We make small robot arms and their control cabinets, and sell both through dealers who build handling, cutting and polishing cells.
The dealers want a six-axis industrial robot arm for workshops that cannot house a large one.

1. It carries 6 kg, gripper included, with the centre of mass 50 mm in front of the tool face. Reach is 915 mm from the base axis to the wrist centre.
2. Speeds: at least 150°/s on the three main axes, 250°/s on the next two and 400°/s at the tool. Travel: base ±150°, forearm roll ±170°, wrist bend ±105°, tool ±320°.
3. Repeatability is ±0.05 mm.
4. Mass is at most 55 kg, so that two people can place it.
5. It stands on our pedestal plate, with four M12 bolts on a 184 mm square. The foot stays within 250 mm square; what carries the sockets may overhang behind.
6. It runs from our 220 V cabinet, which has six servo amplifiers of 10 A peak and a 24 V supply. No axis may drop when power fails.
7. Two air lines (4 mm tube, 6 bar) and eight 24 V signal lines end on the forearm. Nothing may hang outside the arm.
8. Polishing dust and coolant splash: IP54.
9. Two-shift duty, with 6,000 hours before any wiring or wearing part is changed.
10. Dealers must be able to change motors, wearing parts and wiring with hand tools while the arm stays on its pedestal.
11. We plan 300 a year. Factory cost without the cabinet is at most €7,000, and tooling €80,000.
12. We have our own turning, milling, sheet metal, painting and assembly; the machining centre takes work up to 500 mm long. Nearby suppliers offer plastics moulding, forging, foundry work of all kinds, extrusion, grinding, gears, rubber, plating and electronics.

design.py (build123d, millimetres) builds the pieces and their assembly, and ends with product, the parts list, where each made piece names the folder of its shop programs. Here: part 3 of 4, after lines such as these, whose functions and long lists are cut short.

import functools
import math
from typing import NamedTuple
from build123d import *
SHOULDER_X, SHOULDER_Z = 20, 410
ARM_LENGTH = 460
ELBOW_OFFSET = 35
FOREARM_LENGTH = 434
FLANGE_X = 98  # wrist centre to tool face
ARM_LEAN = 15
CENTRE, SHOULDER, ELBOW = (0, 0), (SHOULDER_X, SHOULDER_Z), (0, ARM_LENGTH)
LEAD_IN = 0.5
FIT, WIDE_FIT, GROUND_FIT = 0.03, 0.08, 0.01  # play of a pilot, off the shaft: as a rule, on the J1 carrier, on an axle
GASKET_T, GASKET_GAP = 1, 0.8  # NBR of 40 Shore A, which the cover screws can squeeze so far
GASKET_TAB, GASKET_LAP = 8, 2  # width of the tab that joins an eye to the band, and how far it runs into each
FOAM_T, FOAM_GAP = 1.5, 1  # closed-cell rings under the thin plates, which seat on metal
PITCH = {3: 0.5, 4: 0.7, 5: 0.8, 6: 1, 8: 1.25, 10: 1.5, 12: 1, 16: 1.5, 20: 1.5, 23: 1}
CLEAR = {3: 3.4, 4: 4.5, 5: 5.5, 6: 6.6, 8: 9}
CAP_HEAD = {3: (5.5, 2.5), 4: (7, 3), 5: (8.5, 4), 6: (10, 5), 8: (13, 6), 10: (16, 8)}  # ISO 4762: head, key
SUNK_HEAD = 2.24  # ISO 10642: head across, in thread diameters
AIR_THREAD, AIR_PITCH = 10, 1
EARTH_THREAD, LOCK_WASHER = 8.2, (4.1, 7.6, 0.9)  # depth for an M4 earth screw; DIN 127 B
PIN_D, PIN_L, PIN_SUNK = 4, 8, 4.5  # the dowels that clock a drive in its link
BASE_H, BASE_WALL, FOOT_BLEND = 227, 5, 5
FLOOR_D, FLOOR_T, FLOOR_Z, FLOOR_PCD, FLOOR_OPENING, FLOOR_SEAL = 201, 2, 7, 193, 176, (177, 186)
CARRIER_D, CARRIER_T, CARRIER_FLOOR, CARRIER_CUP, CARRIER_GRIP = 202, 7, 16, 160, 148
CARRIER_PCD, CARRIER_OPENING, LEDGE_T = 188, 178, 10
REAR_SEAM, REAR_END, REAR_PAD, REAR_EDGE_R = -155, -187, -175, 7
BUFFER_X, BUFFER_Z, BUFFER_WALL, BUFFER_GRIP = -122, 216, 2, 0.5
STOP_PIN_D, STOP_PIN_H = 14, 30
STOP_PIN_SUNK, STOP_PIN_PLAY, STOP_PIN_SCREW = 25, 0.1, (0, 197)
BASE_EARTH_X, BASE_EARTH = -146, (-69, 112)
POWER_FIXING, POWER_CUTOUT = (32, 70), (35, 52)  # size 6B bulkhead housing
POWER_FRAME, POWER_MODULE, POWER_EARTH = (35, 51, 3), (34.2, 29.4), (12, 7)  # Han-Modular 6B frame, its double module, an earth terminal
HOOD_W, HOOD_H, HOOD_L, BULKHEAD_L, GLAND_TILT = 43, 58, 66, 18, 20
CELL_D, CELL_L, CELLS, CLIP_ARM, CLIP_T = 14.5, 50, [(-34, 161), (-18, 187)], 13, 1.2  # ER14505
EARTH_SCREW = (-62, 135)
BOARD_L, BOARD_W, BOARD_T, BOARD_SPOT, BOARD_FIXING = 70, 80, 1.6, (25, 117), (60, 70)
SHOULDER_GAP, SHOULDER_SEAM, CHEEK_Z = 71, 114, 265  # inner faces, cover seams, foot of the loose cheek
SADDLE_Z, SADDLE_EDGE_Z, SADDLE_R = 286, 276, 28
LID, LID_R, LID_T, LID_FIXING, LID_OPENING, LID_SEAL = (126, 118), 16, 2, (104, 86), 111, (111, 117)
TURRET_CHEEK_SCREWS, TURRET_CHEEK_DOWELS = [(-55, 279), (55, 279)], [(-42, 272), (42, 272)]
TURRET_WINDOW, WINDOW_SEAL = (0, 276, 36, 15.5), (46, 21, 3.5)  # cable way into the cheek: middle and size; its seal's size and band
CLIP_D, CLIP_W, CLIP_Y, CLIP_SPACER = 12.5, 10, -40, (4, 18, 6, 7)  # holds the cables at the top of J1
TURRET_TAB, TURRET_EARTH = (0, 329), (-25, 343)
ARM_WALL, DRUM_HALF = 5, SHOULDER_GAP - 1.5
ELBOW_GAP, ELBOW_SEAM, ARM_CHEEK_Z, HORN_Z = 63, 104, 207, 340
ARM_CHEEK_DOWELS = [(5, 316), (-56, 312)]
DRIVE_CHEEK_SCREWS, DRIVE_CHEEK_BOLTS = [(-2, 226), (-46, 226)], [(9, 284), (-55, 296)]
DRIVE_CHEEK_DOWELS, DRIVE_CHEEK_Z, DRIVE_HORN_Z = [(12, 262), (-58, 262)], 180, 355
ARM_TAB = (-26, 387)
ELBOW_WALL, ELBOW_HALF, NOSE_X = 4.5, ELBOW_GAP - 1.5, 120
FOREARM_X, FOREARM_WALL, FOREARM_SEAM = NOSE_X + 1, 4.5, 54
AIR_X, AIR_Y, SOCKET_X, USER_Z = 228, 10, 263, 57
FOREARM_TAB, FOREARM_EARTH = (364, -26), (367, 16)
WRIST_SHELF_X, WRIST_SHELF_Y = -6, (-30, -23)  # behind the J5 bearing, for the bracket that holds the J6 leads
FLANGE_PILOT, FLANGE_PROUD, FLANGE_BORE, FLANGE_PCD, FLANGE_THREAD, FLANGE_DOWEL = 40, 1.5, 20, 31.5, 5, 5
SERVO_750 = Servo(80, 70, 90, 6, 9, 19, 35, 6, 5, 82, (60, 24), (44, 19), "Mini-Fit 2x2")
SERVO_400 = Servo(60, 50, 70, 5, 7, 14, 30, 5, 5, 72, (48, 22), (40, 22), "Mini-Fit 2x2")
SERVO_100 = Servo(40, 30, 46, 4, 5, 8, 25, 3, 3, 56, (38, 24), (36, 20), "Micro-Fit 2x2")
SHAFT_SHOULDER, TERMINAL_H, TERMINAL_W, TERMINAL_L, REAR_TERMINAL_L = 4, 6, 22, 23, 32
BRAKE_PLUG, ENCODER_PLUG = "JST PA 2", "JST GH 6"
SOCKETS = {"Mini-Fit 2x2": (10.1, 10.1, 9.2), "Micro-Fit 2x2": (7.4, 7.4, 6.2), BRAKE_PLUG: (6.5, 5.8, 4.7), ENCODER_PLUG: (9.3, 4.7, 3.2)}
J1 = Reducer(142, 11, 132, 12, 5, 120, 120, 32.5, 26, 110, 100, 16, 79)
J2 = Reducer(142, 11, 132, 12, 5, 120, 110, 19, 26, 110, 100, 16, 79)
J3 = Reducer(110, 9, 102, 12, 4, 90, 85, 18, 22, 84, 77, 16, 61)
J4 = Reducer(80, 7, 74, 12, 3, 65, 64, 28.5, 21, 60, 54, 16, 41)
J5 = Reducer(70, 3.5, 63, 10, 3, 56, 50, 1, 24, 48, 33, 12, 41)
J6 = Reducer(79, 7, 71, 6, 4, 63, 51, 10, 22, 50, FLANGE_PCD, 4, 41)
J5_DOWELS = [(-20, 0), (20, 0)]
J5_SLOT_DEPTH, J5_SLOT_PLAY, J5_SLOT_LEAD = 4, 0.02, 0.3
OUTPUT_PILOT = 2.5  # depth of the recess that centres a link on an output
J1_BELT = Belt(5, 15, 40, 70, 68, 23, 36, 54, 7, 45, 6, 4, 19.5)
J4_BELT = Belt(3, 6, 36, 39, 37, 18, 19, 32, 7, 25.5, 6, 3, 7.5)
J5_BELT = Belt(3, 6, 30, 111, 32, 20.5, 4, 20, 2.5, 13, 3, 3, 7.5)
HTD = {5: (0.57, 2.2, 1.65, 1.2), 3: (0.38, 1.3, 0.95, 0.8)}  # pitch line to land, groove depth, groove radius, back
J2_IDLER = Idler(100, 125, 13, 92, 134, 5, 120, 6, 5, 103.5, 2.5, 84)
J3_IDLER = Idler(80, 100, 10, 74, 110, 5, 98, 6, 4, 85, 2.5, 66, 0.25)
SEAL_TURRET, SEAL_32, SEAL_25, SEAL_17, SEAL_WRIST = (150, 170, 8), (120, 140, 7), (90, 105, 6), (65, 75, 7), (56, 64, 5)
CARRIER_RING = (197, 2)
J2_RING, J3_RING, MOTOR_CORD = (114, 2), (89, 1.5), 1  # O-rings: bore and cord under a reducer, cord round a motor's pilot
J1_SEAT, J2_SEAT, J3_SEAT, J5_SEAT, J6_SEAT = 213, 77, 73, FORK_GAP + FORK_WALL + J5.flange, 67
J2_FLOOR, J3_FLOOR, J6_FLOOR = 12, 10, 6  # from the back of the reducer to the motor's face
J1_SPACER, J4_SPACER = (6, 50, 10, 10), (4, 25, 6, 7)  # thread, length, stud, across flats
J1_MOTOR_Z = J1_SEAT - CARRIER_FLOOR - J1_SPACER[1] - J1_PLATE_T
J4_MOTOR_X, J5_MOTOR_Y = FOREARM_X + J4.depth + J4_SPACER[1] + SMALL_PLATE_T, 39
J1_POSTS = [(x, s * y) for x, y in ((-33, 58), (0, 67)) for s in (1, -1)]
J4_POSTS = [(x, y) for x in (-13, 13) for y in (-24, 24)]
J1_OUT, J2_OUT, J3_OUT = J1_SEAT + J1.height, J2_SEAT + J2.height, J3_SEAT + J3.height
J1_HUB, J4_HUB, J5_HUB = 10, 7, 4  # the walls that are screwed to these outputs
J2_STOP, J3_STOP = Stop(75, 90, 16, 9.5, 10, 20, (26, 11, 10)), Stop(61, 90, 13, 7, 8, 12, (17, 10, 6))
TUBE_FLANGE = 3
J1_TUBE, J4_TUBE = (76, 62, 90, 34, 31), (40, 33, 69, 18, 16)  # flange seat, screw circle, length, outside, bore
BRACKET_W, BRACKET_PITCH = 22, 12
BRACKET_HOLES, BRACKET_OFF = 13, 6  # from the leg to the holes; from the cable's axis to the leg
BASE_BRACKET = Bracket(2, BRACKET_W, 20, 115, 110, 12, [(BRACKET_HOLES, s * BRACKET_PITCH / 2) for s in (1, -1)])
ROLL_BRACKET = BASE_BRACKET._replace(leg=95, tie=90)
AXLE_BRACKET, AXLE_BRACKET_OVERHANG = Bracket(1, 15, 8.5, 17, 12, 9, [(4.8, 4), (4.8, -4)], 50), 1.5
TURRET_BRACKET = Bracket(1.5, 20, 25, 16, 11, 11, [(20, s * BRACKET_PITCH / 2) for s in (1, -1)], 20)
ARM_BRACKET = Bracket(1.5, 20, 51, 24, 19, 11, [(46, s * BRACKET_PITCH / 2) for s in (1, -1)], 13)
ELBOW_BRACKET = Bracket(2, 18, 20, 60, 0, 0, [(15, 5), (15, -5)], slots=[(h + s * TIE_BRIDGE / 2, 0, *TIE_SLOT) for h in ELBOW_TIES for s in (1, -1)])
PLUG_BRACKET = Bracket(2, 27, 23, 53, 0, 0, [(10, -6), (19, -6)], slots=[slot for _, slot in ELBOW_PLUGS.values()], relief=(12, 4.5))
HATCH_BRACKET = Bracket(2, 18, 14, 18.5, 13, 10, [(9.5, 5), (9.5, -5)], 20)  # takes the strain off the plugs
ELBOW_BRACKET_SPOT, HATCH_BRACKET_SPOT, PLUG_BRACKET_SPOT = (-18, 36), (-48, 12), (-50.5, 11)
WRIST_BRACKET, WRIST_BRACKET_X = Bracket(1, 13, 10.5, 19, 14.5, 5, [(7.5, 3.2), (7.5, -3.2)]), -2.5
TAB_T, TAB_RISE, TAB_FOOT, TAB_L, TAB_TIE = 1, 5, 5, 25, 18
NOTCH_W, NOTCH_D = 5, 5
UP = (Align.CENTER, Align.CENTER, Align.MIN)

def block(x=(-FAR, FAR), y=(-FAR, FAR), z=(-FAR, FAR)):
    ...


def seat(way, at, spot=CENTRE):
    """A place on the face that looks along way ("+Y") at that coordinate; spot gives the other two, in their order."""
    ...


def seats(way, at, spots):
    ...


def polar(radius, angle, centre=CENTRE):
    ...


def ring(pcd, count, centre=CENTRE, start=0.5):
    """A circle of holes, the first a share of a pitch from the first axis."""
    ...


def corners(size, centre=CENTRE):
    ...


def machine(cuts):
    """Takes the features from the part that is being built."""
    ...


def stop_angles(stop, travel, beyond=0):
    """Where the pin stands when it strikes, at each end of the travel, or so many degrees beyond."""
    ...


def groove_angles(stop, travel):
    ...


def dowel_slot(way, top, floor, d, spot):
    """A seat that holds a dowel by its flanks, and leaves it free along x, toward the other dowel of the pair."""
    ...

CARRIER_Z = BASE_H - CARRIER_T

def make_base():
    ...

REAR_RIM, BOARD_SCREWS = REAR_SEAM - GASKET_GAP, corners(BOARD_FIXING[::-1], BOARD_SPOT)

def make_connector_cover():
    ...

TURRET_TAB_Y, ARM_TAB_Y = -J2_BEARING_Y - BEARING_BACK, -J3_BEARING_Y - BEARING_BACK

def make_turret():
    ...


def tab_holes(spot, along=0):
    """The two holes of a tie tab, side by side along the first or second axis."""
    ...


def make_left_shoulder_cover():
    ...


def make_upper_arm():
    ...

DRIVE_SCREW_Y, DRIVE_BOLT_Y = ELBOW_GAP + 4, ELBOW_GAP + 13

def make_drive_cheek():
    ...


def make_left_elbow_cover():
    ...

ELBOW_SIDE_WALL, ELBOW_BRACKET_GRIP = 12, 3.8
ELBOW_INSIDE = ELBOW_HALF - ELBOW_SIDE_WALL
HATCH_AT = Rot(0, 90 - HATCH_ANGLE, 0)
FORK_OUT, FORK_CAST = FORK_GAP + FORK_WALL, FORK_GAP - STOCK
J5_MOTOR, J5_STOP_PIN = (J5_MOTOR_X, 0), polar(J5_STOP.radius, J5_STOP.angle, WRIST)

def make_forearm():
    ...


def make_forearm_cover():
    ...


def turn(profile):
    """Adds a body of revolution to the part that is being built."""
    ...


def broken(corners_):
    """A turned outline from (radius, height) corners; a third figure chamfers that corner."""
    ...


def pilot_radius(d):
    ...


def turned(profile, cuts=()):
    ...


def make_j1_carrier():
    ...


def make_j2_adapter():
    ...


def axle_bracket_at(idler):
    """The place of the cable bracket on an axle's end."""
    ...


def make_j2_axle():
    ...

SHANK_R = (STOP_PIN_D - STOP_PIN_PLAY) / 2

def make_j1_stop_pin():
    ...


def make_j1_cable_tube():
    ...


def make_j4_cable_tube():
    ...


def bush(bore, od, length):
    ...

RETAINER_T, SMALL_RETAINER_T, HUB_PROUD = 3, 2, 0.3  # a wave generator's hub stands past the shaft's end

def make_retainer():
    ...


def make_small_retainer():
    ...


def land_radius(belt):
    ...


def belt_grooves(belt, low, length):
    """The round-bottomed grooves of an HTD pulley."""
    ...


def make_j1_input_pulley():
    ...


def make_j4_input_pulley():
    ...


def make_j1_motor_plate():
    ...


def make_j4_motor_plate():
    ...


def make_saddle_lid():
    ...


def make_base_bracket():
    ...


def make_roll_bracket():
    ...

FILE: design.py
def make_tie_tab():
    with BuildPart() as tab:
        with BuildSketch(Plane.XZ) as side:
            t, x, z = TAB_T, TAB_FOOT, TAB_RISE
            Polygon((-x, 0), (x + t, 0), (x + t, z), (TAB_L, z), (TAB_L, z + t), (x, z + t), (x, t), (-x, t), align=None)
            for corner, radius in (((x + t, 0), 2 * t), ((x, t), t), ((x, z + t), 2 * t), ((x + t, z), t)):
                fillet(side.vertices().sort_by_distance(corner)[0], radius)
        extrude(amount=BRACKET_W / 2, both=True)
        with Locations(*tab_holes(CENTRE, 1)):
            Hole(CLEAR[3] / 2)
        with Locations(*[(TAB_TIE, s * BRACKET_W / 2, TAB_RISE) for s in (1, -1)]):
            Box(NOTCH_W, 2 * NOTCH_D, 4 * t, mode=Mode.SUBTRACT)
    return tab.part


def gasket(cover, rim):
    """A flat gasket with the outline of a cover's rim, and an eye on a tab under each screw boss that stands free of the rim."""
    faces = cover.faces().filter_by(Plane(rim)).sort_by(SortBy.AREA).filter_by(
        lambda f: abs(Plane(rim).to_local_coords(f.center()).Z) < 0.01)
    *eyes, band = (face.transform_shape(Plane(rim).forward_transform) for face in faces)
    with BuildPart() as sheet:
        extrude([band, *eyes], amount=GASKET_T, dir=(0, 0, 1))
        for eye in eyes:
            inner, outer = eye.closest_points(band)
            with BuildSketch(Plane((inner + outer) / 2, x_dir=outer - inner, z_dir=(0, 0, 1))):
                Rectangle((outer - inner).length + 2 * GASKET_LAP, GASKET_TAB)
            extrude(amount=GASKET_T)
    return sheet.part


def make_shoulder_gasket():
    return gasket(make_left_shoulder_cover(), seat("+Y", SHOULDER_SEAM + GASKET_GAP))


def make_elbow_gasket():
    return gasket(make_left_elbow_cover(), seat("+Y", ELBOW_SEAM + GASKET_GAP))


def make_forearm_gasket():
    return gasket(make_forearm_cover(), seat("+Y", FOREARM_SEAM + GASKET_GAP))


def make_connector_gasket():
    return gasket(make_connector_cover(), seat("-X", REAR_RIM))


def foam_ring(size):
    with BuildPart() as seal:
        with BuildSketch():
            Circle(size[1] / 2)
            Circle(size[0] / 2, mode=Mode.SUBTRACT)
        extrude(amount=FOAM_T)
    return seal.part


def make_lid_seal():
    return foam_ring(LID_SEAL)


def make_floor_seal():
    return foam_ring(FLOOR_SEAL)


def make_window_seal():
    width, height, band = WINDOW_SEAL
    with BuildPart() as seal:
        with BuildSketch():
            SlotOverall(width, height)
            SlotOverall(width - 2 * band, height - 2 * band, mode=Mode.SUBTRACT)
        extrude(amount=FOAM_T)
    return seal.part


def make_battery_board():
    with BuildPart() as board:
        with BuildSketch():
            Rectangle(BOARD_L, BOARD_W)
            with Locations(*corners(BOARD_FIXING)):
                Circle(1.6, mode=Mode.SUBTRACT)
        extrude(amount=BOARD_T)
    return board.part


# ================================================================ bought units
# AC servo: the flange's face lies on z = 0, the shaft points up and the sockets look along +x.
def terminal_face(motor):
    """The middle of the face that carries the sockets; its z looks out of them."""
    if motor.rear:
        return seat("-Z", -motor.stator_l - REAR_TERMINAL_L, (motor.encoder[0] / 2 + 10, 0)) * Rot(0, 0, -90)
    return seat("+X", motor.frame / 2 + TERMINAL_H, (0, 12 - motor.stator_l))


def servo_sockets(motor):
    """Power, brake and encoder have a plug each, so that the 24 V never shares a housing with the phases."""
    spots = {motor.plug: (0, 4.5), BRAKE_PLUG: (6, -5), ENCODER_PLUG: (-4.5, -5)}
    return [(plug, terminal_face(motor) * Pos(*spot)) for plug, spot in spots.items()]


@functools.cache
def make_servo_stator(motor):
    back = -motor.stator_l
    with BuildPart() as stator:
        with BuildSketch():
            Rectangle(motor.frame, motor.frame)
            Circle(0.675 * motor.frame, mode=Mode.INTERSECT)
            with Locations(*ring(motor.pcd, 4)):
                Circle(CLEAR[motor.thread] / 2, mode=Mode.SUBTRACT)
        extrude(amount=back)
        with BuildSketch(Plane.XY.offset(-motor.flange)):  # fluted corners let the key reach the screws
            with PolarLocations(motor.pcd / 2 + 10, 4, 45):
                SlotCenterToCenter(20, CAP_HEAD[motor.thread][0] + 2)
        extrude(amount=back, mode=Mode.SUBTRACT)
        turn(broken([(0, 0), ((motor.pilot - FIT) / 2, 0), ((motor.pilot - FIT) / 2, 2.5, 0.3), (0, 2.5)]))
        with Locations(terminal_face(motor)):
            Box(TERMINAL_W, TERMINAL_L, REAR_TERMINAL_L if motor.rear else 2 * TERMINAL_H, align=(Align.CENTER, Align.CENTER, Align.MAX))
        if motor.rear:
            with Locations(seat("-Z", back)):
                Cylinder(motor.brake[0] / 2 + 0.2, motor.brake[1] + 0.2, align=UP, mode=Mode.SUBTRACT)
                Cylinder(motor.encoder[0] / 2 + 0.2, REAR_TERMINAL_L, align=UP, mode=Mode.SUBTRACT)
        for plug, mouth in servo_sockets(motor):
            with Locations(mouth):
                Box(*SOCKETS[plug][:2], 2 * SOCKETS[plug][2], mode=Mode.SUBTRACT)
        with Locations((0, 0, back / 2)):
            Cylinder(0.26 * motor.frame + 0.5, motor.stator_l - 20, mode=Mode.SUBTRACT)
        Hole(motor.shaft / 2 + 1.55)
    return stator.part


def key_top(motor):
    return motor.shaft / 2 + 0.4 * motor.key  # DIN 6885


@functools.cache
def make_servo_rotor(motor):
    journal, magnets, tail = motor.shaft / 2 + 1.5, 0.26 * motor.frame, -motor.stator_l - motor.brake[1] - 8
    with BuildPart() as rotor:
        turn(broken([(0, tail), (journal, tail), (journal, 10.3 - motor.stator_l), (magnets, 10.3 - motor.stator_l),
                     (magnets, -10.3), (journal, -10.3), (journal, SHAFT_SHOULDER), (motor.shaft / 2, SHAFT_SHOULDER),
                     (motor.shaft / 2, motor.shaft_l, LEAD_IN), (0, motor.shaft_l)]))
        with Locations((key_top(motor) - motor.key / 2, 0, SHAFT_SHOULDER + 1)):
            Box(motor.key, motor.key, motor.shaft_l - SHAFT_SHOULDER - 3, align=UP)
        with Locations((0, 0, motor.shaft_l)):
            Hole(motor.end_thread / 2, 2.5 * motor.end_thread)
    return rotor.part


@functools.cache
def make_servo_brake(motor):
    bore, (d, length), top = motor.shaft / 2 + 2, motor.brake, -motor.stator_l
    return turned(broken([(bore, top - length), (d / 2, top - length, 1), (d / 2, top), (bore, top)]))


@functools.cache
def make_servo_encoder(motor):
    (d, length), top = motor.encoder, -motor.stator_l - motor.brake[1]
    return turned(broken([(0, top - length), (d / 2, top - length, 3), (d / 2, top), (d / 2 - 3, top), (d / 2 - 3, top - 10), (0, top - 10)]))


def keyed_bore(motor):
    """Takes a motor shaft's bore and keyway from the hub that is being built."""
    add([Solid.make_cylinder(motor.shaft / 2 + 0.01, 200, Plane.XY.offset(-100)),
         block((0, key_top(motor) + 0.2), (-motor.key / 2 - 0.01, motor.key / 2 + 0.01))], mode=Mode.SUBTRACT)


# Strain wave unit: the flange's underside lies on z = 0 and the output looks up.
def bearing_ring(gear):
    """Where the output's crossed roller ring begins."""
    return gear.height - 3 * gear.thread - 3


def input_radius(belt):
    return belt.bore / 2 + 3 if belt.bore > 10 else belt.end_d / 2


TOOL_FACE = FLANGE_X - J6_SEAT


def zero_line(height, radius):
    """The engraved line on each side of the J6 seal, by which that axis is set to zero"""
    with Locations((0, -radius, height)):
        Box(0.5, 6, 0.6, mode=Mode.SUBTRACT)


def make_reducer_housing(gear, belt=None, tapped=()):
    spline, race, back = gear.wave / 2 + 1.8, gear.out_d / 2 + 0.1, -gear.depth
    lower, upper, top = (gear.lower - FIT) / 2, (gear.upper - FIT) / 2, gear.height - OUTPUT_PILOT - 0.5
    cover = [(spline, back + 4), (input_radius(belt) + 0.1, back + 4), (input_radius(belt) + 0.1, back)] if belt else [(spline, back)]
    front = [(upper, top, LEAD_IN), (race, top)]
    if gear is J6:  # its sealed front closes round the tool face
        top, lip = TOOL_FACE - FLANGE_PROUD, FLANGE_PILOT / 2 + 0.3
        front = [(upper, top, 1), (lip, top), (lip, gear.height + 0.2), (race, gear.height + 0.2)]
    with BuildPart() as housing:
        turn(broken([(lower, back, LEAD_IN), (lower, 0), (gear.od / 2, 0), (gear.od / 2, gear.flange, LEAD_IN),
                     (upper, gear.flange), *front, (race, bearing_ring(gear) - 0.2), (spline, bearing_ring(gear) - 0.2), *cover]))
        with Locations(*ring(gear.pcd, gear.count)):
            Hole(CLEAR[gear.thread] / 2)
        if gear is J6:
            with Locations(*ring(gear.pcd, gear.count, start=0)):
                Hole(1.5)  # jacking holes
            zero_line(top, FLANGE_PILOT / 2)
        for d, z, depth, spots in tapped:
            with Locations(*seats("+Z", z, spots)):
                Cylinder(d / 2, depth, align=UP, mode=Mode.SUBTRACT)
    return housing.part


def output_face(gear):
    return TOOL_FACE if gear is J6 else gear.height


def make_reducer_output(gear, holes, belt=None):
    """The inner ring of the output bearing with the flexspline cup."""
    cup, rim, bore = gear.wave / 2 + 0.2, (gear.out_d - FIT) / 2, input_radius(belt) + 0.1 if belt else 0
    lip, web, pilot = -gear.depth + (5 if belt else 1), gear.height - 7, pilot_radius(FLANGE_PILOT)
    nose = [(pilot, gear.height), (pilot, TOOL_FACE, 0.3)] if gear is J6 else []
    with BuildPart() as output:
        turn(broken([(bore, web), (cup, web), (cup, lip), (cup + 1.3, lip), (cup + 1.3, bearing_ring(gear)),
                     (rim, bearing_ring(gear)), (rim, gear.height, LEAD_IN), *nose, (bore, output_face(gear))]))
        for d, depth, spots in holes:
            with Locations(*seats("+Z", output_face(gear), spots)):
                Hole(d / 2, depth)
        if gear is J5:
            machine([dowel_slot("+Z", gear.height, gear.height - J5_SLOT_DEPTH, PIN_D + J5_SLOT_PLAY, spot) for spot in J5_DOWELS])
            chamfer(output.edges(Select.LAST).group_by(Axis.Z)[-1], J5_SLOT_LEAD)
        if nose:
            zero_line(TOOL_FACE, FLANGE_PILOT / 2)
    return output.part


def make_wave_generator(gear, motor, floor):
    """For a direct drive; it lies as on its motor's shaft."""
    hub, low, end = motor.shaft / 2 + 1.3 * motor.key, floor + 1.5, motor.shaft_l + HUB_PROUD
    with BuildPart() as wave:
        turn([(0, SHAFT_SHOULDER), (hub, SHAFT_SHOULDER), (hub, low), (gear.wave / 2, low),
              (gear.wave / 2, low + gear.wave / 6), (hub, low + gear.wave / 6), (hub, end), (0, end)])
        keyed_bore(motor)
    return wave.part


INPUT_THREAD = 6.3


def make_reducer_input(gear, belt):
    """The hollow input shaft of a belt drive, with its wave generator."""
    end, shaft, low, collar = -gear.depth - belt.end_l, input_radius(belt), 5.5 - gear.depth, (belt.end_d - FIT) / 2
    with BuildPart() as wave:
        turn(broken([(belt.bore / 2, end), (collar, end, LEAD_IN), (collar, -gear.depth - 0.3), (shaft, -gear.depth - 0.3),
                     (shaft, low), (gear.wave / 2, low), (gear.wave / 2, low + gear.wave / 6), (shaft, low + gear.wave / 6),
                     (shaft, gear.height - 1), (belt.bore / 2, gear.height - 1)]))
        with Locations(*seats("-Z", end, ring(belt.pcd, belt.count, start=0))):
            Hole(belt.thread / 2, INPUT_THREAD)
    return wave.part


SET_SCREW_Z = 10


def make_motor_pulley(belt, motor):
    """At J1 and J4 each pulley has one flange, on opposite sides, so that the motor's slides into the slack belt from its end."""
    low, high, rim_t = belt.line - belt.width / 2 - 0.5, belt.line + belt.width / 2 + 0.5, belt.pitch / 4
    hub, land = key_top(motor) + 2 * motor.end_thread, land_radius(belt)
    tip = [(belt.rim / 2, high), (belt.rim / 2, high + rim_t)] if belt is J5_BELT else [(land - rim_t, high + rim_t)]
    with BuildPart() as pulley:
        turn([(0, SHAFT_SHOULDER), (hub, SHAFT_SHOULDER), (hub, low - rim_t), (belt.rim / 2, low - rim_t), (belt.rim / 2, low),
              (land, low), (land, high), *tip, (0, high + rim_t)])
        belt_grooves(belt, low, high - low + rim_t * (belt is not J5_BELT))
        keyed_bore(motor)
        with Locations(seat("+X", 0, (0, SET_SCREW_Z))):
            Cylinder(motor.end_thread / 2, hub + 1, align=UP, mode=Mode.SUBTRACT)
    return pulley.part


def make_belt(belt):
    """An endless HTD belt round two equal pulleys, at the origin and along x."""
    land, depth, radius, back = HTD[belt.pitch]
    r = land_radius(belt) + land
    half_loop = belt.centres + math.pi * r

    def point(s, h):
        far, s = divmod(s % (2 * half_loop), half_loop)
        angle = max(s - belt.centres, 0) / r
        x, y = min(s, belt.centres) + (r + h) * math.sin(angle), (r + h) * math.cos(angle)
        return (belt.centres - x, -y) if far else (x, y)

    tooth = [(-0.95 * radius, 0), (-0.4 * radius, 0.88 * depth), (0.4 * radius, 0.88 * depth), (0.95 * radius, 0)]
    count = round(2 * half_loop / belt.pitch)
    with BuildPart() as loop:
        with BuildSketch():
            with Locations((belt.centres / 2, 0)):
                SlotCenterToCenter(belt.centres, 2 * (r + back))
            Polygon(*[point(k * belt.pitch + s, -land - h) for k in range(count) for s, h in tooth][::-1], align=None, mode=Mode.SUBTRACT)
        extrude(loop.pending_faces[0].moved(Pos(0, 0, -belt.width / 2)), amount=belt.width, dir=(0, 0, 1))
    return loop.part


def make_bearing_ring(idler, outer):
    """A sealed thin section ball bearing; the seals and the row of balls go with the outer ring"""
    low, high, w = idler.bore / 2, idler.od / 2, idler.width
    a, b, ball = low + (high - low) / 3, high - (high - low) / 3, 0.28 * (high - low)
    with BuildPart() as race:
        if outer:
            turn(broken([(b, 0), (high, 0, 0.5), (high, w, 0.5), (b, w), (b, w - 0.5), (a + 0.05, w - 0.5), (a + 0.05, 0.5), (b, 0.5)]))
        else:
            turn(broken([(low, 0, 0.5), (a, 0), (a, w), (low, w, 0.5)]))
        with Locations((0, 0, w / 2)):
            Torus((low + high) / 2, ball - 0.02 * outer, mode=Mode.ADD if outer else Mode.SUBTRACT)
    return race.part


@functools.cache
def make_lip_seal(size):
    lip, case, w = size[0] / 2, size[1] / 2, size[2]
    t = (case - lip) / 4
    return turned(broken([(case, 0, 0.4), (case, w), (case - t, w), (case - t, t), (lip + 1.6 * t, t), (lip + t, 0.8 * w),
                          (lip - 0.1, 0.7 * w), (lip + 0.7 * t, 0)]))


def make_o_ring(size):
    with BuildPart() as o_ring:
        Torus((size[0] + size[1]) / 2, size[1] / 2)
    return o_ring.part


def hex_socket(key, top, depth):
    with BuildSketch(Plane.XY.offset(top), mode=Mode.PRIVATE) as socket:
        RegularPolygon(key / 2, 6, major_radius=False)
    extrude(socket.sketch, amount=depth, dir=(0, 0, -1), mode=Mode.SUBTRACT)


@functools.cache
def make_cap_screw(d, length):
    head, key = CAP_HEAD[d]
    with BuildPart() as screw:
        turn(broken([(0, -length), (d / 2, -length, 0.12 * d), (d / 2, 0), (head / 2, 0), (head / 2, d, 0.08 * d), (0, d)]))
        hex_socket(key, d, 0.55 * d)
    return screw.part


@functools.cache
def make_sunk_screw(d, length):
    head = SUNK_HEAD * d
    with BuildPart() as screw:
        turn(broken([(0, -length), (d / 2, -length, 0.1 * d), (d / 2, (d - head) / 2), (head / 2, 0), (0, 0)]))
        hex_socket(d / 2 + 0.5, 0, 0.44 * d)
    return screw.part


@functools.cache
def make_set_screw(d, length):
    with BuildPart() as screw:
        turn(broken([(0, -length), (d / 2, -length, 0.12 * d), (d / 2, 0), (0, 0)]))
        hex_socket(d / 2, 0, 0.52 * d)
    return screw.part


def make_dowel(d, length):
    return turned(broken([(0, 0), (d / 2, 0, 0.1 * d), (d / 2, length, 0.1 * d), (0, length)]))


def make_button_screw():
    """ISO 7380 M3x8."""
    with BuildPart() as screw:
        with BuildSketch(Plane.XZ):
            with BuildLine():
                dome = RadiusArc((1.3, 1.65), (2.85, 0.35), 3)
                Polyline(dome @ 1, (2.85, 0), (1.5, 0), (1.5, -7.7), (1.2, -8), (0, -8), (0, 1.65), dome @ 0)
            make_face()
        revolve(axis=Axis.Z)
        hex_socket(2, 1.65, 1.1)
    return screw.part


def make_lock_washer():
    return turned(bush(*LOCK_WASHER))


def make_j1_buffer():
    inner, outer, top = (STOP_PIN_D - BUFFER_GRIP) / 2, STOP_PIN_D / 2 + BUFFER_WALL, STOP_PIN_H + BUFFER_WALL
    return turned(broken([(inner, 5), (outer, 5), (outer, top, 1.5), (0, top), (0, STOP_PIN_H), (inner, STOP_PIN_H)]))


def make_spacer(thread, length, stud, across):
    with BuildPart() as spacer:
        hexagon(across, 0, length)
        turn(broken([(0, -stud), (thread / 2, -stud, LEAD_IN), (thread / 2, 0), (0, 0)]))
        with Locations((0, 0, length)):
            Hole(thread / 2, 2.5 * thread)
    return spacer.part


def hexagon(across, low, length):
    with BuildSketch(Plane.XY.offset(low), mode=Mode.PRIVATE) as nut:
        RegularPolygon(across / 2, 6, major_radius=False)
    extrude(nut.sketch, amount=length, dir=(0, 0, 1))


BULKHEAD_T, INSERT_BACK, INSERT_PROUD, GLAND_Z = 4, 10, 12, 70


def make_power_socket():
    with BuildPart() as socket:
        with BuildSketch():
            RectangleRounded(HOOD_W, POWER_FIXING[1] + 10, 4)
            with Locations(*corners(POWER_FIXING)):
                Circle(CLEAR[4] / 2, mode=Mode.SUBTRACT)
        extrude(amount=BULKHEAD_T)
        with BuildSketch():
            RectangleRounded(HOOD_W, HOOD_H, 2)
        extrude(amount=BULKHEAD_L)
        with Locations((0, 0, BULKHEAD_L)):
            Box(*POWER_FRAME, align=UP)
        with BuildSketch(Plane.XY.offset(-INSERT_BACK)):
            Rectangle(*POWER_MODULE)
            with GridLocations(0, POWER_MODULE[1] + POWER_EARTH[1], 1, 2):
                Rectangle(*POWER_EARTH)
        extrude(amount=INSERT_BACK + BULKHEAD_L + INSERT_PROUD)
        chamfer(socket.faces().sort_by(Axis.Z)[0].edges(), LEAD_IN)
        with Locations((HOOD_W / 2 + 1, 0, BULKHEAD_L - 10)):  # latch
            Box(2, 26, 22, align=UP)
    return socket.part


GLAND_PLACE = Pos(0, HOOD_H / 2 + 4.5, GLAND_Z + 2) * Rot(GLAND_TILT - 90, 0, 0)


def make_power_hood():
    with BuildPart() as hood:
        with BuildSketch(Plane.XY.offset(BULKHEAD_L)):
            RectangleRounded(HOOD_W, HOOD_H, 2)
        extrude(amount=HOOD_L)
        fillet(hood.faces().sort_by(Axis.Z)[-1].edges(), 1.5)
        with Locations(GLAND_PLACE * Pos(0, 0, -10)):
            Cylinder(11.5, 10, align=UP)
            Cylinder(10, 10, align=UP, mode=Mode.SUBTRACT)
        with Locations((0, 0, BULKHEAD_L)):
            Box(HOOD_W - 6, HOOD_H - 6, HOOD_L - 3, align=UP, mode=Mode.SUBTRACT)
    return hood.part


def make_hood_gland():
    with BuildPart() as gland:
        turn(broken([(0, -6), (10, -6), (10, 0), (11, 0), (11, 19), (12, 19), (12, 35, 3), (0, 35)]))
        hexagon(23, 0, 4)
        hexagon(25, 19, 10)
        Hole(6.5)
    return gland.part


def make_signal_socket():
    with BuildPart() as socket:
        turn(broken([(0, -INSERT_BACK), (10, -INSERT_BACK, 1), (10, 0), (11.5, 0), (11.5, 18, 0.5), (0, 18)]))
        hexagon(24, 0, 4)
    return socket.part


def make_signal_plug():
    with BuildPart() as plug:
        turn(broken([(11.5, 7), (13.5, 7, 1), (13.5, 24, 1), (9.5, 24), (9.5, 53), (12, 53), (12, 70, 3), (5, 70), (5, 18), (11.5, 18)]))
        hexagon(26, 53, 13)
        Hole(5)
    return plug.part


FITTING_BACK, HOSE_D = 15, 3


def make_air_fitting():
    return turned(broken([(HOSE_D / 2, -FITTING_BACK), (4.3, -FITTING_BACK, 0.5), (4.3, -8), (5, -8, 0.5), (5, 0), (6.5, 0), (6.5, 6, 0.5),
                          (3.5, 6), (3.5, 7), (5, 7), (5, 8.5), (2, 8.5), (2, -4), (HOSE_D / 2, -4)]))


def make_tool_socket():
    with BuildPart() as socket:
        turn(broken([(0, -INSERT_BACK), (8, -INSERT_BACK, 1), (8, 0), (6, 0), (6, 9), (0, 9)]))
        hexagon(19, 0, 3)
    return socket.part


def make_socket_cap():
    return turned(broken([(6, 3), (12, 3), (12, 11, 1.5), (0, 11), (0, 9), (6, 9)]))


def make_cell():
    return turned(broken([(0, -CELL_L / 2), (CELL_D / 2, -CELL_L / 2, 0.5), (CELL_D / 2, CELL_L / 2, 0.5), (0, CELL_L / 2)]))


def make_p_clip(d):
    r = d / 2 + CLIP_T
    with BuildPart() as clip:
        with BuildSketch(Plane.XZ):
            Rectangle(CLIP_ARM + 5, 2 * CLIP_T, align=Align.MIN)
            with Locations((0, r)):
                Circle(r)
                Circle(d / 2, mode=Mode.SUBTRACT)
        extrude(amount=CLIP_W / 2, both=True)
        with Locations((CLIP_ARM, 0)):
            Hole(CLEAR[4] / 2)
    return clip.part


# ================================================================ assembly
ARM_AT = Location((SHOULDER_X, 0, SHOULDER_Z), (0, -ARM_LEAN, 0))
ELBOW_AT = ARM_AT * Pos(0, 0, ARM_LENGTH)
FOREARM_AT = ELBOW_AT * Pos(0, 0, ELBOW_OFFSET)
WRIST_AT = FOREARM_AT * Pos(FOREARM_LENGTH, 0, 0)
HOME, FLIP = Location(), Rot(180, 0, 0)

J1_AT = Pos(0, 0, J1_SEAT)
J2_AT = ARM_AT * seat("+Y", J2_SEAT)
J3_AT = ELBOW_AT * seat("+Y", J3_SEAT)
J4_AT = FOREARM_AT * seat("-X", FOREARM_X)
J5_AT = WRIST_AT * seat("-Y", J5_SEAT)
J6_AT = WRIST_AT * seat("+X", J6_SEAT)
J4_PLATE_AT = FOREARM_AT * seat("-X", J4_MOTOR_X)
MOTORS = {
    "J1": (SERVO_750, Pos(-J1_BELT.centres, 0, J1_MOTOR_Z) * Rot(0, 0, 180)),
    "J2": (SERVO_750._replace(rear=True), J2_AT * Pos(0, 0, -J2.depth - J2_FLOOR) * Rot(0, 0, 180)),
    "J3": (SERVO_400, J3_AT * Pos(0, 0, -J3.depth - J3_FLOOR) * Rot(0, 0, 180)),
    "J4": (SERVO_100, J4_PLATE_AT * Pos(J4_BELT.centres, 0, 0) * Rot(0, 0, 90)),
    "J5": (SERVO_100, FOREARM_AT * seat("+Y", J5_MOTOR_Y, J5_MOTOR) * Rot(0, 0, 180)),
    "J6": (SERVO_100, J6_AT * Pos(0, 0, -J6.depth - J6_FLOOR) * Rot(0, 0, 180)),
}
J2_AXLE_AT = ARM_AT * seat("-Y", J2_IDLER.flange_t - DRUM_HALF)
J3_AXLE_AT = ELBOW_AT * seat("-Y", J3_IDLER.flange_t - ELBOW_HALF)


def cheek_bracket_at(size, face, spot):
    return seat("+Y", face - size.t, (spot[0], spot[1] - size.holes[0][0])) * Rot(0, 0, -90)


BRACKETS = {
    "Base bracket-1": (BASE_BRACKET, seat("-Z", J1_MOTOR_Z, (BRACKET_OFF, 0))),
    "Turret bracket-1": (TURRET_BRACKET, cheek_bracket_at(TURRET_BRACKET, TURRET_TAB_Y, TURRET_TAB)),
    "Axle bracket-1": (AXLE_BRACKET, J2_AXLE_AT * axle_bracket_at(J2_IDLER)),
    "Arm bracket-1": (ARM_BRACKET, ARM_AT * cheek_bracket_at(ARM_BRACKET, ARM_TAB_Y, ARM_TAB)),
    "Axle bracket-2": (AXLE_BRACKET, J3_AXLE_AT * axle_bracket_at(J3_IDLER)),
    "Elbow bracket-1": (ELBOW_BRACKET, ELBOW_AT * seat("+Y", -ELBOW_INSIDE, ELBOW_BRACKET_SPOT) * Rot(0, 0, -90)),
    "Hatch bracket-1": (HATCH_BRACKET, ELBOW_AT * seat("+Y", -ELBOW_INSIDE, HATCH_BRACKET_SPOT) * Rot(0, 0, -90)),
    "Plug bracket-1": (PLUG_BRACKET, ELBOW_AT * seat("-Y", ELBOW_INSIDE, PLUG_BRACKET_SPOT) * Rot(0, 0, -90)),
    "Roll bracket-1": (ROLL_BRACKET, J4_PLATE_AT * Pos(-BRACKET_OFF, 0, 0) * Rot(0, 180, 0)),
    "Wrist bracket-1": (WRIST_BRACKET, WRIST_AT * seat("-Y", WRIST_SHELF_Y[0], (WRIST_BRACKET_X, 0)) * Rot(0, 0, 180)),
}
CLIP_AT = Pos(0, CLIP_Y, J1_OUT + J1_HUB + CLIP_SPACER[1])
EARTHS_AT = {  # the wire leaves along x
    "Cover": seat("+X", REAR_PAD, EARTH_SCREW) * Rot(0, 0, -90),
    "Base": seat("-X", BASE_EARTH_X, BASE_EARTH) * Rot(0, 0, 60),
    "Turret": seat("-Y", TURRET_TAB_Y, TURRET_EARTH) * Rot(0, 0, -90),
    "Forearm": FOREARM_AT * seat("-Y", -FORK_OUT, FOREARM_EARTH) * Rot(0, 0, 150),
}
TAB_AT = FOREARM_AT * seat("-Y", -FORK_OUT, FOREARM_TAB) * Rot(0, 0, 180)
CELL_X = REAR_PAD + CLIP_T + CELL_D / 2

BLUE = "#1f74c8 paint"
SERVO_DATA = {80: ("750 W, 2.4 N m", 2700), 60: ("400 W, 1.3 N m", 1400), 40: ("100 W, 0.32 N m", 550)}  # by frame
SHAPES, PLACES, PIECES, BODIES = {}, {}, {}, {}


def fit(name, shape, entry, body, *places):
    """Enters copies of a piece in the parts list and gives their names."""
    SHAPES.setdefault(name, shape)
    PIECES[name] = entry
    before = len(PLACES.setdefault(name, []))
    PLACES[name] += places
    names = [f"{name}-{before + k + 1}" for k in range(len(places))]
    BODIES.setdefault(body, []).extend(names)
    return names


def made(name, shape, material, finish, body, *places):
    return fit(name, shape, {"folder": name.lower().replace(" ", "_"), "material": material, "finish": finish}, body, *places)


def cast(name, shape, body, *places):
    return made(name, shape, "aluminium A356", BLUE, body, *places)


def bought(what, material, finish, grams, threads=(), **more):
    return {"bought": what, "material": material, "finish": finish, "grams": grams, "threads": list(threads), **more}


def threads(d, way, top, length, spots=(CENTRE,), male=False, fine=0):
    return [{"male": male, "d": d, "pitch": fine or PITCH[d], "from": point(p), "to": point(p, (0, 0, -length))} for p in seats(way, top, spots)]


def point(frame, local=(0, 0, 0)):
    return [round(v, 3) for v in (frame * Pos(*local)).position]


def heading(frame, local=(0, 0, 1)):
    return [round(v, 6) for v in (frame * Pos(*local)).position - frame.position]


def put(names, local=(0, 0, 1), travel=60):
    """A step of the order; the way that the pieces come from is given in the first one's own axes."""
    piece, _, number = names[0].rpartition("-")
    return {"put": names, "from": heading(PLACES[piece][int(number) - 1], local), "travel": travel}


def unit(name, steps, way, travel):
    """A sub-assembly that is built aside and then put in."""
    return [{"group": name, "steps": steps}, {"put": [f"@{name}"], "from": way, "travel": travel}]


def screws(d, length, body, frame, way, at, spots, kind="Cap"):
    shape, standard = {"Cap": (make_cap_screw, "ISO4762"), "Sunk": (make_sunk_screw, "ISO10642"), "Set": (make_set_screw, "ISO4026")}[kind]
    entry = {"bought": f"{standard} M{d}x{length}", "finish": "blackened steel"}
    return put(fit(f"{kind} screw M{d}x{length}", shape(d, length), entry, body, *[frame * p for p in seats(way, at, spots)]), travel=length + 25)


def servo(axis, body, in_grease=False):
    motor, at = MOTORS[axis]
    rating, grams = SERVO_DATA[motor.frame]
    seal = "shaft oil seal, " * in_grease  # keeps the reducer's grease from the brake
    what = f"AC servo motor 220 V, {rating}, 3000 rpm, frame {motor.frame}, with {seal}24 V brake and 17-bit multi-turn encoder"
    end = threads(motor.end_thread, "+Z", motor.shaft_l, 2.5 * motor.end_thread)
    return (fit(f"{axis} motor stator", make_servo_stator(motor), bought(what, "aluminium", "black paint", round(0.6 * grams)), body, at)
            + fit(f"{axis} motor rotor", make_servo_rotor(motor), bought(what, "steel", "bright steel", round(0.2 * grams), end), f"{axis} rotor", at)
            + fit(f"{axis} brake", make_servo_brake(motor), bought(what, "steel", "grey steel", round(0.16 * grams)), body, at)
            + fit(f"{axis} encoder", make_servo_encoder(motor), bought(what, "PBT", "#8a1c1c plastic", round(0.04 * grams)), body, at))


def reducer(axis, gear, what, grams, at, on, moves, belt=None, tapped=(), holes=(), plain=()):
    """The housing and the output of a strain wave unit."""
    thread = (FLANGE_THREAD, 2 * FLANGE_THREAD) if gear is J6 else (gear.thread, 3 * gear.thread + 1)
    holes = [(*thread, ring(gear.out_pcd, gear.out_count)), *holes]
    under = [t for d, z, depth, spots in tapped for t in threads(d, "-Z", z, depth, spots)]
    face = [t for d, depth, spots in holes for t in threads(d, "+Z", output_face(gear), depth, spots)]
    return (fit(f"{axis} reducer housing", make_reducer_housing(gear, belt, tapped),
                bought(what, "alloy steel", "bright steel", round(0.6 * grams), under), on, at)
            + fit(f"{axis} reducer output", make_reducer_output(gear, holes + list(plain), belt),
                  bought(what, "alloy steel", "bright steel", round(0.27 * grams), face), moves, at * Rot(0, 0, ARM_LEAN * (gear is J2))))

def earth_screw(name, body):
    at = EARTHS_AT[name]
    washer = bought("spring lock washer M4, DIN 127 B, 4.1 x 7.6 x 0.9", "spring steel", "zinc steel", 0.2)
    return [put(fit("Lock washer", make_lock_washer(), washer, body, at), travel=30),
            put(fit(f"{name} earth screw", make_cap_screw(4, 8), {"bought": "ISO4762 M4x8"}, body, at * Pos(0, 0, LOCK_WASHER[2])))]


def zinc_sheet(name, shape, body, at):
    return made(name, shape, "galvanised steel DX51D", "zinc steel", body, at)


def bracket(copy, shape, body):
    """A cable bracket and its two screws."""
    size, at = BRACKETS[copy]
    return [put(zinc_sheet(copy.rpartition("-")[0], shape, body, at), travel=size.leg + 50), screws(3, 6, body, at, "+Z", size.t, size.holes)]


def cheek_bracket(copy, shape, body):
    """One that is bent toward the cheek's floor; its leg is slid in under the cover's rim."""
    size, at = BRACKETS[copy]
    way = [heading(at, move) for move in ((0, 0, -10), (size.foot, 0, 0), (0, 0, -50))]
    return [{"put": zinc_sheet(copy.rpartition("-")[0], shape, body, at), "path": way}, screws(3, 6, body, at, "-Z", 0, size.holes)]


def wall_bracket(copy, shape, side, spots, lift=0):
    """A bracket that comes through the elbow's hatch, and its screws from outside."""
    way = [heading(ELBOW_AT, (lift, -14 * side, lift)), heading(ELBOW_AT * HATCH_AT, (0, 0, 90))]
    return [{"put": zinc_sheet(copy.rpartition("-")[0], shape, "elbow", BRACKETS[copy][1]), "path": way},
            screws(3, 6, "elbow", ELBOW_AT, "+Y" if side > 0 else "-Y", side * (ELBOW_INSIDE + ELBOW_BRACKET_GRIP), spots)]


def spacers(axis, size, body, places):
    thread, length, stud, across = size
    entry = bought(f"male-female hexagon standoff M{thread} x {length} + {stud}, {across} across flats, steel", "steel", "zinc steel",
                   round(across ** 2 * length / 150), threads(thread, "+Z", 0, stud, male=True) + threads(thread, "+Z", length, 2.5 * thread))
    return put(fit(f"{axis} spacer", make_spacer(*size), entry, body, *places))


def o_ring(name, size, body, face):
    entry = {"bought": f"ORING {size[0]}x{size[1]}", "material": "rubber NBR"}
    return put(fit(f"{name} O-ring", make_o_ring(size), entry, body, face * Pos(0, 0, -0.375 * size[1])))


def direct_drive(axis, gear, what, grams, at, on, moves, adapter, floor, motor_screw, seal=None, **ports):
    """Adapter, motor, wave generator and reducer on one axis, in the order in which they go together."""
    motor, motor_at = MOTORS[axis]
    small, end = motor is SERVO_100, motor.shaft_l + HUB_PROUD
    washer = ("Small retainer", make_small_retainer()) if small else ("Retainer", make_retainer())
    steps = [
        put(made(f"{axis} adapter", adapter, "aluminium 6061-T6", "aluminium", on, at)),
        o_ring(f"{axis} motor", (motor.pilot, MOTOR_CORD), on, motor_at * FLIP),
        put(servo(axis, on, in_grease=True), (0, 0, -1)),
        screws(motor.thread, motor_screw, on, motor_at, "-Z", -motor.flange, ring(motor.pcd, 4)),
        put(fit(f"{axis} wave generator", make_wave_generator(gear, motor, floor),
                bought(what, "alloy steel", "blackened steel", round(0.13 * grams)), f"{axis} rotor", motor_at)),
        put(made(*washer, "steel C45", "blackened steel", f"{axis} rotor", motor_at * Pos(0, 0, end))),
        screws(motor.end_thread, 8 if small else 12, f"{axis} rotor", motor_at, "+Z", end + (SMALL_RETAINER_T if small else RETAINER_T), [CENTRE]),
    ]
    if seal:  # the J6 adapter has no room for one; its flange sealant is not drawn
        steps.append(o_ring(f"{axis} reducer", seal, on, at))
    return steps + [put(reducer(axis, gear, what, grams, at, on, moves, **ports))]


def belt_reducer(axis, gear, belt, what, grams, at, on, moves, pulley, screw, sunk=0, **ports):
    """A reducer with its own input shaft."""
    end = -gear.depth - belt.end_l
    holes = ring(belt.pcd, belt.count, start=0)
    entry = bought(what, "alloy steel", "blackened steel", round(0.13 * grams), threads(belt.thread, "-Z", end, INPUT_THREAD, holes))
    return [put(reducer(axis, gear, what, grams, at, on, moves, belt, **ports)
                + fit(f"{axis} wave generator", make_reducer_input(gear, belt), entry, f"{axis} input", at)),
            put(made(f"{axis} input pulley", pulley, "aluminium 6061-T6", "aluminium", f"{axis} input", at * seat("-Z", end))),
            screws(belt.thread, screw, f"{axis} input", at, "-Z", end - belt.pulley_l + sunk, holes)]


def belt_motor(axis, belt, on, plate, plate_at, motor_screw):
    """A motor on its slotted plate, with its pulley."""
    motor, at = MOTORS[axis]
    d, hub = motor.end_thread, key_top(motor) + 2 * motor.end_thread
    entry = bought(f"timing pulley HTD {belt.pitch}M, {belt.teeth} teeth, {belt.width} mm belt, bore {motor.shaft}, keyway",
                   "aluminium", "aluminium", 170 if belt.pitch == 5 else 28, threads(d, "+X", hub, 2 * d, [(0, SET_SCREW_Z)]))
    return [put(made(f"{axis} motor plate", plate, "mild steel S235", "zinc steel", on, plate_at)),
            put(servo(axis, on), (0, 0, -1)),
            screws(motor.thread, motor_screw, on, at, "-Z", -motor.flange, ring(motor.pcd, 4)),
            put(fit(f"{axis} motor pulley", make_motor_pulley(belt, motor), entry, f"{axis} rotor", at)),
            screws(d, 2 * d, f"{axis} rotor", at, "+X", hub, [(0, SET_SCREW_Z)], "Set")]


def timing_belt(axis, belt, on, at):
    length = belt.teeth * belt.pitch + 2 * belt.centres
    entry = bought(f"timing belt HTD {belt.pitch}M, {belt.width} wide, endless, {length} long", "rubber", "black rubber",
                   round(length * belt.width * belt.pitch / 1300), flexible=True)
    return {"put": fit(f"{axis} belt", make_belt(belt), entry, on, at), "in_place": "threaded"}  # looped on slack


def lip_seal(size, body, at):
    entry = bought("rotary shaft seal {} x {} x {}, nbr".format(*size), "rubber NBR", "black rubber", round(size[0] * size[2] / 20))
    return put(fit(f"Lip seal {size[0]}", make_lip_seal(size), entry, body, at))


def idle_bearing(axis, idler, axle_at, inner, outer):
    what, at = f"thin section ball bearing {idler.bore} x {idler.od} x {idler.width}, sealed", axle_at * Pos(0, 0, idler.flange_t + idler.neck_l)
    grams = (idler.od ** 2 - idler.bore ** 2) * idler.width / 235
    return (fit(f"{axis} bearing inner ring", make_bearing_ring(idler, False), bought(what, "bearing steel", "bright steel", round(0.4 * grams)), inner, at)
            + fit(f"{axis} bearing outer ring", make_bearing_ring(idler, True), bought(what, "bearing steel", "bright steel", round(0.6 * grams)), outer, at))


def idle_side(axis, idler, axle, at, frame, face, stop, spot, body, cheek_body):
    """The hollow axle with its bearing, and beside it the screw whose head is the stop pin."""
    return [put(made(f"{axis} axle", axle, "steel C45", "blackened steel", body, at)),
            screws(idler.thread, 12, body, at, "+Z", idler.flange_t, ring(idler.pcd, idler.count, start=idler.start), "Sunk"),
            put(idle_bearing(axis, idler, at, body, cheek_body)),
            screws(stop.thread, stop.stud, body, frame, "-Y", -face, [spot])]


def buffers(axis, shape, stop, travel, body, frame, face, centre):
    """A crush buffer at each end of a cheek's stop groove, its nose toward the pin."""
    floor, thickness = -face - stop.depth, stop.buffer[2]
    ends, pins = ([polar(stop.radius, a, centre) for a in angles] for angles in (groove_angles(stop, travel), stop_angles(stop, travel)))
    places = [frame * seat("+Y", floor, (x, z)) * Rot(0, 0, math.degrees(math.atan2(z - pin[1], pin[0] - x))) for (x, z), pin in zip(ends, pins)]
    return [put(made(f"{axis} buffer", shape, "aluminium 1050-H14", "aluminium", body, *places)),
            screws(3, thickness + 6, body, frame, "+Y", floor + thickness, ends, "Sunk")]


def dowels(d, length, body, places):
    return put(fit(f"Dowel {d}x{length}", make_dowel(d, length), {"bought": f"ISO2338 {d}x{length}"}, body, *places))


def clocking_dowel(body, face, pcd):
    return dowels(PIN_D, PIN_L, body, [face * Pos(pcd / 2, 0, -PIN_SUNK)])


def side_covers(link, gasket_shape, covers, body, frame, seam, d, length, grip, spots):
    """The gasket, cover and screws on both sides of a link."""
    steps, squeeze = [], (GASKET_T - GASKET_GAP) / 2
    for cover, s, way, y in zip(covers, (1, -1), ("+Y", "-Y"), (seam - squeeze, squeeze - seam - GASKET_T)):
        steps += [put(made(f"{link} gasket", gasket_shape, "rubber NBR", "#123a66 rubber", body, frame * seat("+Y", y)), (0, 0, s)),
                  {"put": [cover], "from": [0, s, 0], "travel": 60},
                  screws(d, length, body, frame, way, s * (seam + GASKET_GAP + grip), spots)]
    return steps


def air_fittings(body, places):
    entry = bought("push-in bulkhead union M10 x 1, for 4 mm tube outside and 3 mm inside, 10 bar", "brass", "black plastic", 9,
                   threads(AIR_THREAD, "+Z", 0, 8, male=True, fine=AIR_PITCH))
    return put(fit("Air fitting", make_air_fitting(), entry, body, *places))


def cable_tube(axis, shape, material, finish, tube, gear, at, body):
    at = at * Pos(0, 0, gear.height)
    return [put(made(f"{axis} cable tube", shape, material, finish, body, at), travel=tube[2] + 50),
            screws(3, 8, body, at, "+Z", TUBE_FLANGE, ring(tube[1], 3, start=0))]


def base_steps():
    pin_at = Pos(BUFFER_X, 0, BUFFER_Z)
    cap = bought(f"rubber end cap for {STOP_PIN_D} mm rod, 25 deep", "rubber NBR", "black rubber", 4)
    steps = [put(cast("Base", make_base(), "base", HOME)),
             clocking_dowel("base", Pos(0, 0, CARRIER_Z), CARRIER_PCD)]
    stop = [put(made("J1 stop pin", make_j1_stop_pin(), "mild steel S235", "zinc steel", "base", pin_at * FLIP), (0, 0, -1)),
            screws(5, 8, "base", HOME, "-X", BUFFER_X - SHANK_R - 8, [STOP_PIN_SCREW], "Set"),
            put(fit("J1 buffer", make_j1_buffer(), cap, "base", pin_at))]
    carrier = [put(made("J1 carrier", make_j1_carrier(), "aluminium 6061-T6", "aluminium", "base", J1_AT)),
               spacers("J1", J1_SPACER, "base", seats("-Z", J1_SEAT - CARRIER_FLOOR, J1_POSTS)),
               o_ring("J1 carrier", CARRIER_RING, "base", seat("-Z", CARRIER_Z))]
    drive = belt_reducer("J1", J1, J1_BELT, "strain wave reducer, hollow size 32 with output bearing, 100 to 1, 137 N m", 3900,
                         J1_AT, "base", "turret", make_j1_input_pulley(), 25, holes=[(3, 6, ring(J1_TUBE[1], 3, start=0))])
    motor = belt_motor("J1", J1_BELT, "base", make_j1_motor_plate(), Pos(0, 0, J1_MOTOR_Z), 16)
    motor += bracket("Base bracket-1", make_base_bracket(), "base")
    drive += [*cable_tube("J1", make_j1_cable_tube(), "acetal (POM)", "white plastic", J1_TUBE, J1, J1_AT, "turret"),
              *unit("J1 carrier", carrier, [0, 0, -1], 100),
              screws(5, 25, "base", J1_AT, "+Z", J1.flange, ring(J1.pcd, J1.count)),
              timing_belt("J1", J1_BELT, "base", Pos(-J1_BELT.centres, 0, J1_MOTOR_Z + J1_BELT.line)),
              *unit("J1 motor", motor, [0, 0, -1], 60),
              screws(J1_SPACER[0], 16, "base", HOME, "-Z", J1_MOTOR_Z, J1_POSTS)]
    return steps + [{"group": "J1 drive", "steps": drive}, {"put": ["@J1 drive"], "path": [[0, 0, 27], [25, 0, 0], [0, 0, 22], [10, 0, 0], [0, 0, 200]]},
                    screws(5, 16, "base", HOME, "+Z", BASE_H, ring(CARRIER_PCD, 12), "Sunk"), *stop]


def turret_steps():
    turret = [put(cast("Turret", make_turret(), "turret", HOME)),
              lip_seal(SEAL_TURRET, "turret", seat("-Z", J1_OUT - OUTPUT_PILOT)),
              lip_seal(SEAL_32, "turret", seat("-Y", J2_OUT - OUTPUT_PILOT, SHOULDER)),
              dowels(6, 20, "turret", seats("-Y", 7.5 - SHOULDER_GAP, TURRET_CHEEK_DOWELS)),
              spacers("Clip", CLIP_SPACER, "turret", [Pos(CLIP_ARM, CLIP_Y, J1_OUT + J1_HUB)])]
    clip = bought(f"heat-stabilised nylon P-clip {CLIP_D} mm, M4", "PA6", "black plastic", 1)
    return [*unit("turret", turret, [0, 0, 1], 60),
            screws(5, 20, "turret", HOME, "+Z", J1_OUT + J1_HUB, ring(J1.out_pcd, J1.out_count)),
            put(fit("Cable clip", make_p_clip(CLIP_D), clip, "turret", CLIP_AT)),
            screws(4, 8, "turret", CLIP_AT, "+Z", 2 * CLIP_T, [(CLIP_ARM, 0)]),
            put(made("Lid seal", make_lid_seal(), "foam", "black rubber", "turret", Pos(0, 0, SADDLE_Z - FOAM_GAP))),
            put(made("Saddle lid", make_saddle_lid(), "aluminium 5052-H32", BLUE, "turret", Pos(0, 0, SADDLE_Z))),
            screws(3, 6, "turret", HOME, "+Z", SADDLE_Z + LID_T, corners(LID_FIXING))]


def upper_arm_steps():
    drive = direct_drive("J2", J2, "strain wave reducer, high-torque size 32 with output bearing, 120 to 1, 178 N m", 2600, J2_AT,
                         "upper arm", "turret", make_j2_adapter(), J2_FLOOR, 20, J2_RING, holes=[(6, 7, [CENTRE])])
    drive.append(screws(6, 6, "turret", J2_AT, "+Z", J2.height, [CENTRE], "Set"))  # grease plug
    cheek = [put(cast("Drive cheek", make_drive_cheek(), "upper arm", ARM_AT)),
             lip_seal(SEAL_25, "upper arm", ELBOW_AT * seat("-Y", J3_OUT - OUTPUT_PILOT))]
    arm = [put(cast("Upper arm", make_upper_arm(), "upper arm", ARM_AT)),
           dowels(6, 20, "upper arm", [ARM_AT * p for p in seats("+Y", ELBOW_GAP - 9.5, DRIVE_CHEEK_DOWELS)]),
           *unit("drive cheek", cheek, [0, 1, 0], 60),
           screws(6, 16, "upper arm", ARM_AT, "+Y", DRIVE_SCREW_Y, DRIVE_CHEEK_SCREWS),
           screws(6, 25, "upper arm", ARM_AT, "+Y", DRIVE_BOLT_Y, DRIVE_CHEEK_BOLTS),
           dowels(5, 16, "upper arm", [ARM_AT * p for p in seats("-Y", 6.5 - ELBOW_GAP, ARM_CHEEK_DOWELS)]),
           clocking_dowel("upper arm", ARM_AT * seat("+Y", DRUM_HALF), J2.pcd),
           *unit("J2 drive", drive, [0, 1, 0], 200),
           screws(5, 30, "upper arm", J2_AT, "+Z", J2.flange, ring(J2.pcd, J2.count)),
           *idle_side("J2", J2_IDLER, make_j2_axle(), J2_AXLE_AT, ARM_AT, DRUM_HALF, J2_STOP, (0, J2_STOP.radius), "upper arm", "turret")]
    return [*unit("upper arm", arm, [0, -1, 0], 220),
            screws(5, 25, "turret", HOME, "+Y", SHOULDER_SEAM, ring(J2.out_pcd, J2.out_count, SHOULDER))]


def forearm_steps():
    roll = belt_reducer("J4", J4, J4_BELT, "strain wave reducer, hollow size 17 with output bearing, 80 to 1, 22 N m", 900, J4_AT,
                        "forearm", "elbow", make_j4_input_pulley(), 12, holes=[(3, 6, ring(J4_TUBE[1], 3, start=0))],
                        tapped=[(J4_SPACER[0], -J4.depth, 10, J4_POSTS)])
    roll.append(spacers("J4", J4_SPACER, "forearm", [J4_AT * p for p in seats("-Z", -J4.depth, J4_POSTS)]))
    roll += cable_tube("J4", make_j4_cable_tube(), "acetal (POM)", "white plastic", J4_TUBE, J4, J4_AT, "elbow")
    motor = belt_motor("J4", J4_BELT, "forearm", make_j4_motor_plate(), J4_PLATE_AT, 10)
    motor += bracket("Roll bracket-1", make_roll_bracket(), "forearm")
    socket = bought("M12 panel connector, 8 poles, front mounted M16 x 1.5", "brass", "nickel", 16,
                    threads(16, "+Z", 0, INSERT_BACK, male=True) + threads(12, "+Z", 9, 6, male=True))
    cap = bought("screw cap for M12 connectors", "PA6", "#1a5fb4 plastic", 3, threads(12, "-Z", 3, 6))
    top = FOREARM_AT * Pos(SOCKET_X, 0, USER_Z)
    return [put(cast("Forearm", make_forearm(), "forearm", FOREARM_AT)),
            *unit("J4 reducer", roll, heading(J4_AT), 80),
            screws(3, 16, "forearm", J4_AT, "+Z", J4.flange, ring(J4.pcd, J4.count)),
            timing_belt("J4", J4_BELT, "forearm", J4_PLATE_AT * Pos(0, 0, J4_BELT.line)),
            {"group": "J4 motor", "steps": motor}, {"put": ["@J4 motor"], "path": [heading(FOREARM_AT, (10, 0, 0)), [0, 120, 0]]},
            screws(J4_SPACER[0], 10, "forearm", J4_PLATE_AT, "-Z", 0, J4_POSTS),
            air_fittings("forearm", [FOREARM_AT * Pos(AIR_X, y, USER_Z) for y in (-AIR_Y, AIR_Y)]),
            put(fit("Tool socket", make_tool_socket(), socket, "forearm", top)),
            put(fit("Socket cap", make_socket_cap(), cap, "forearm", top))]
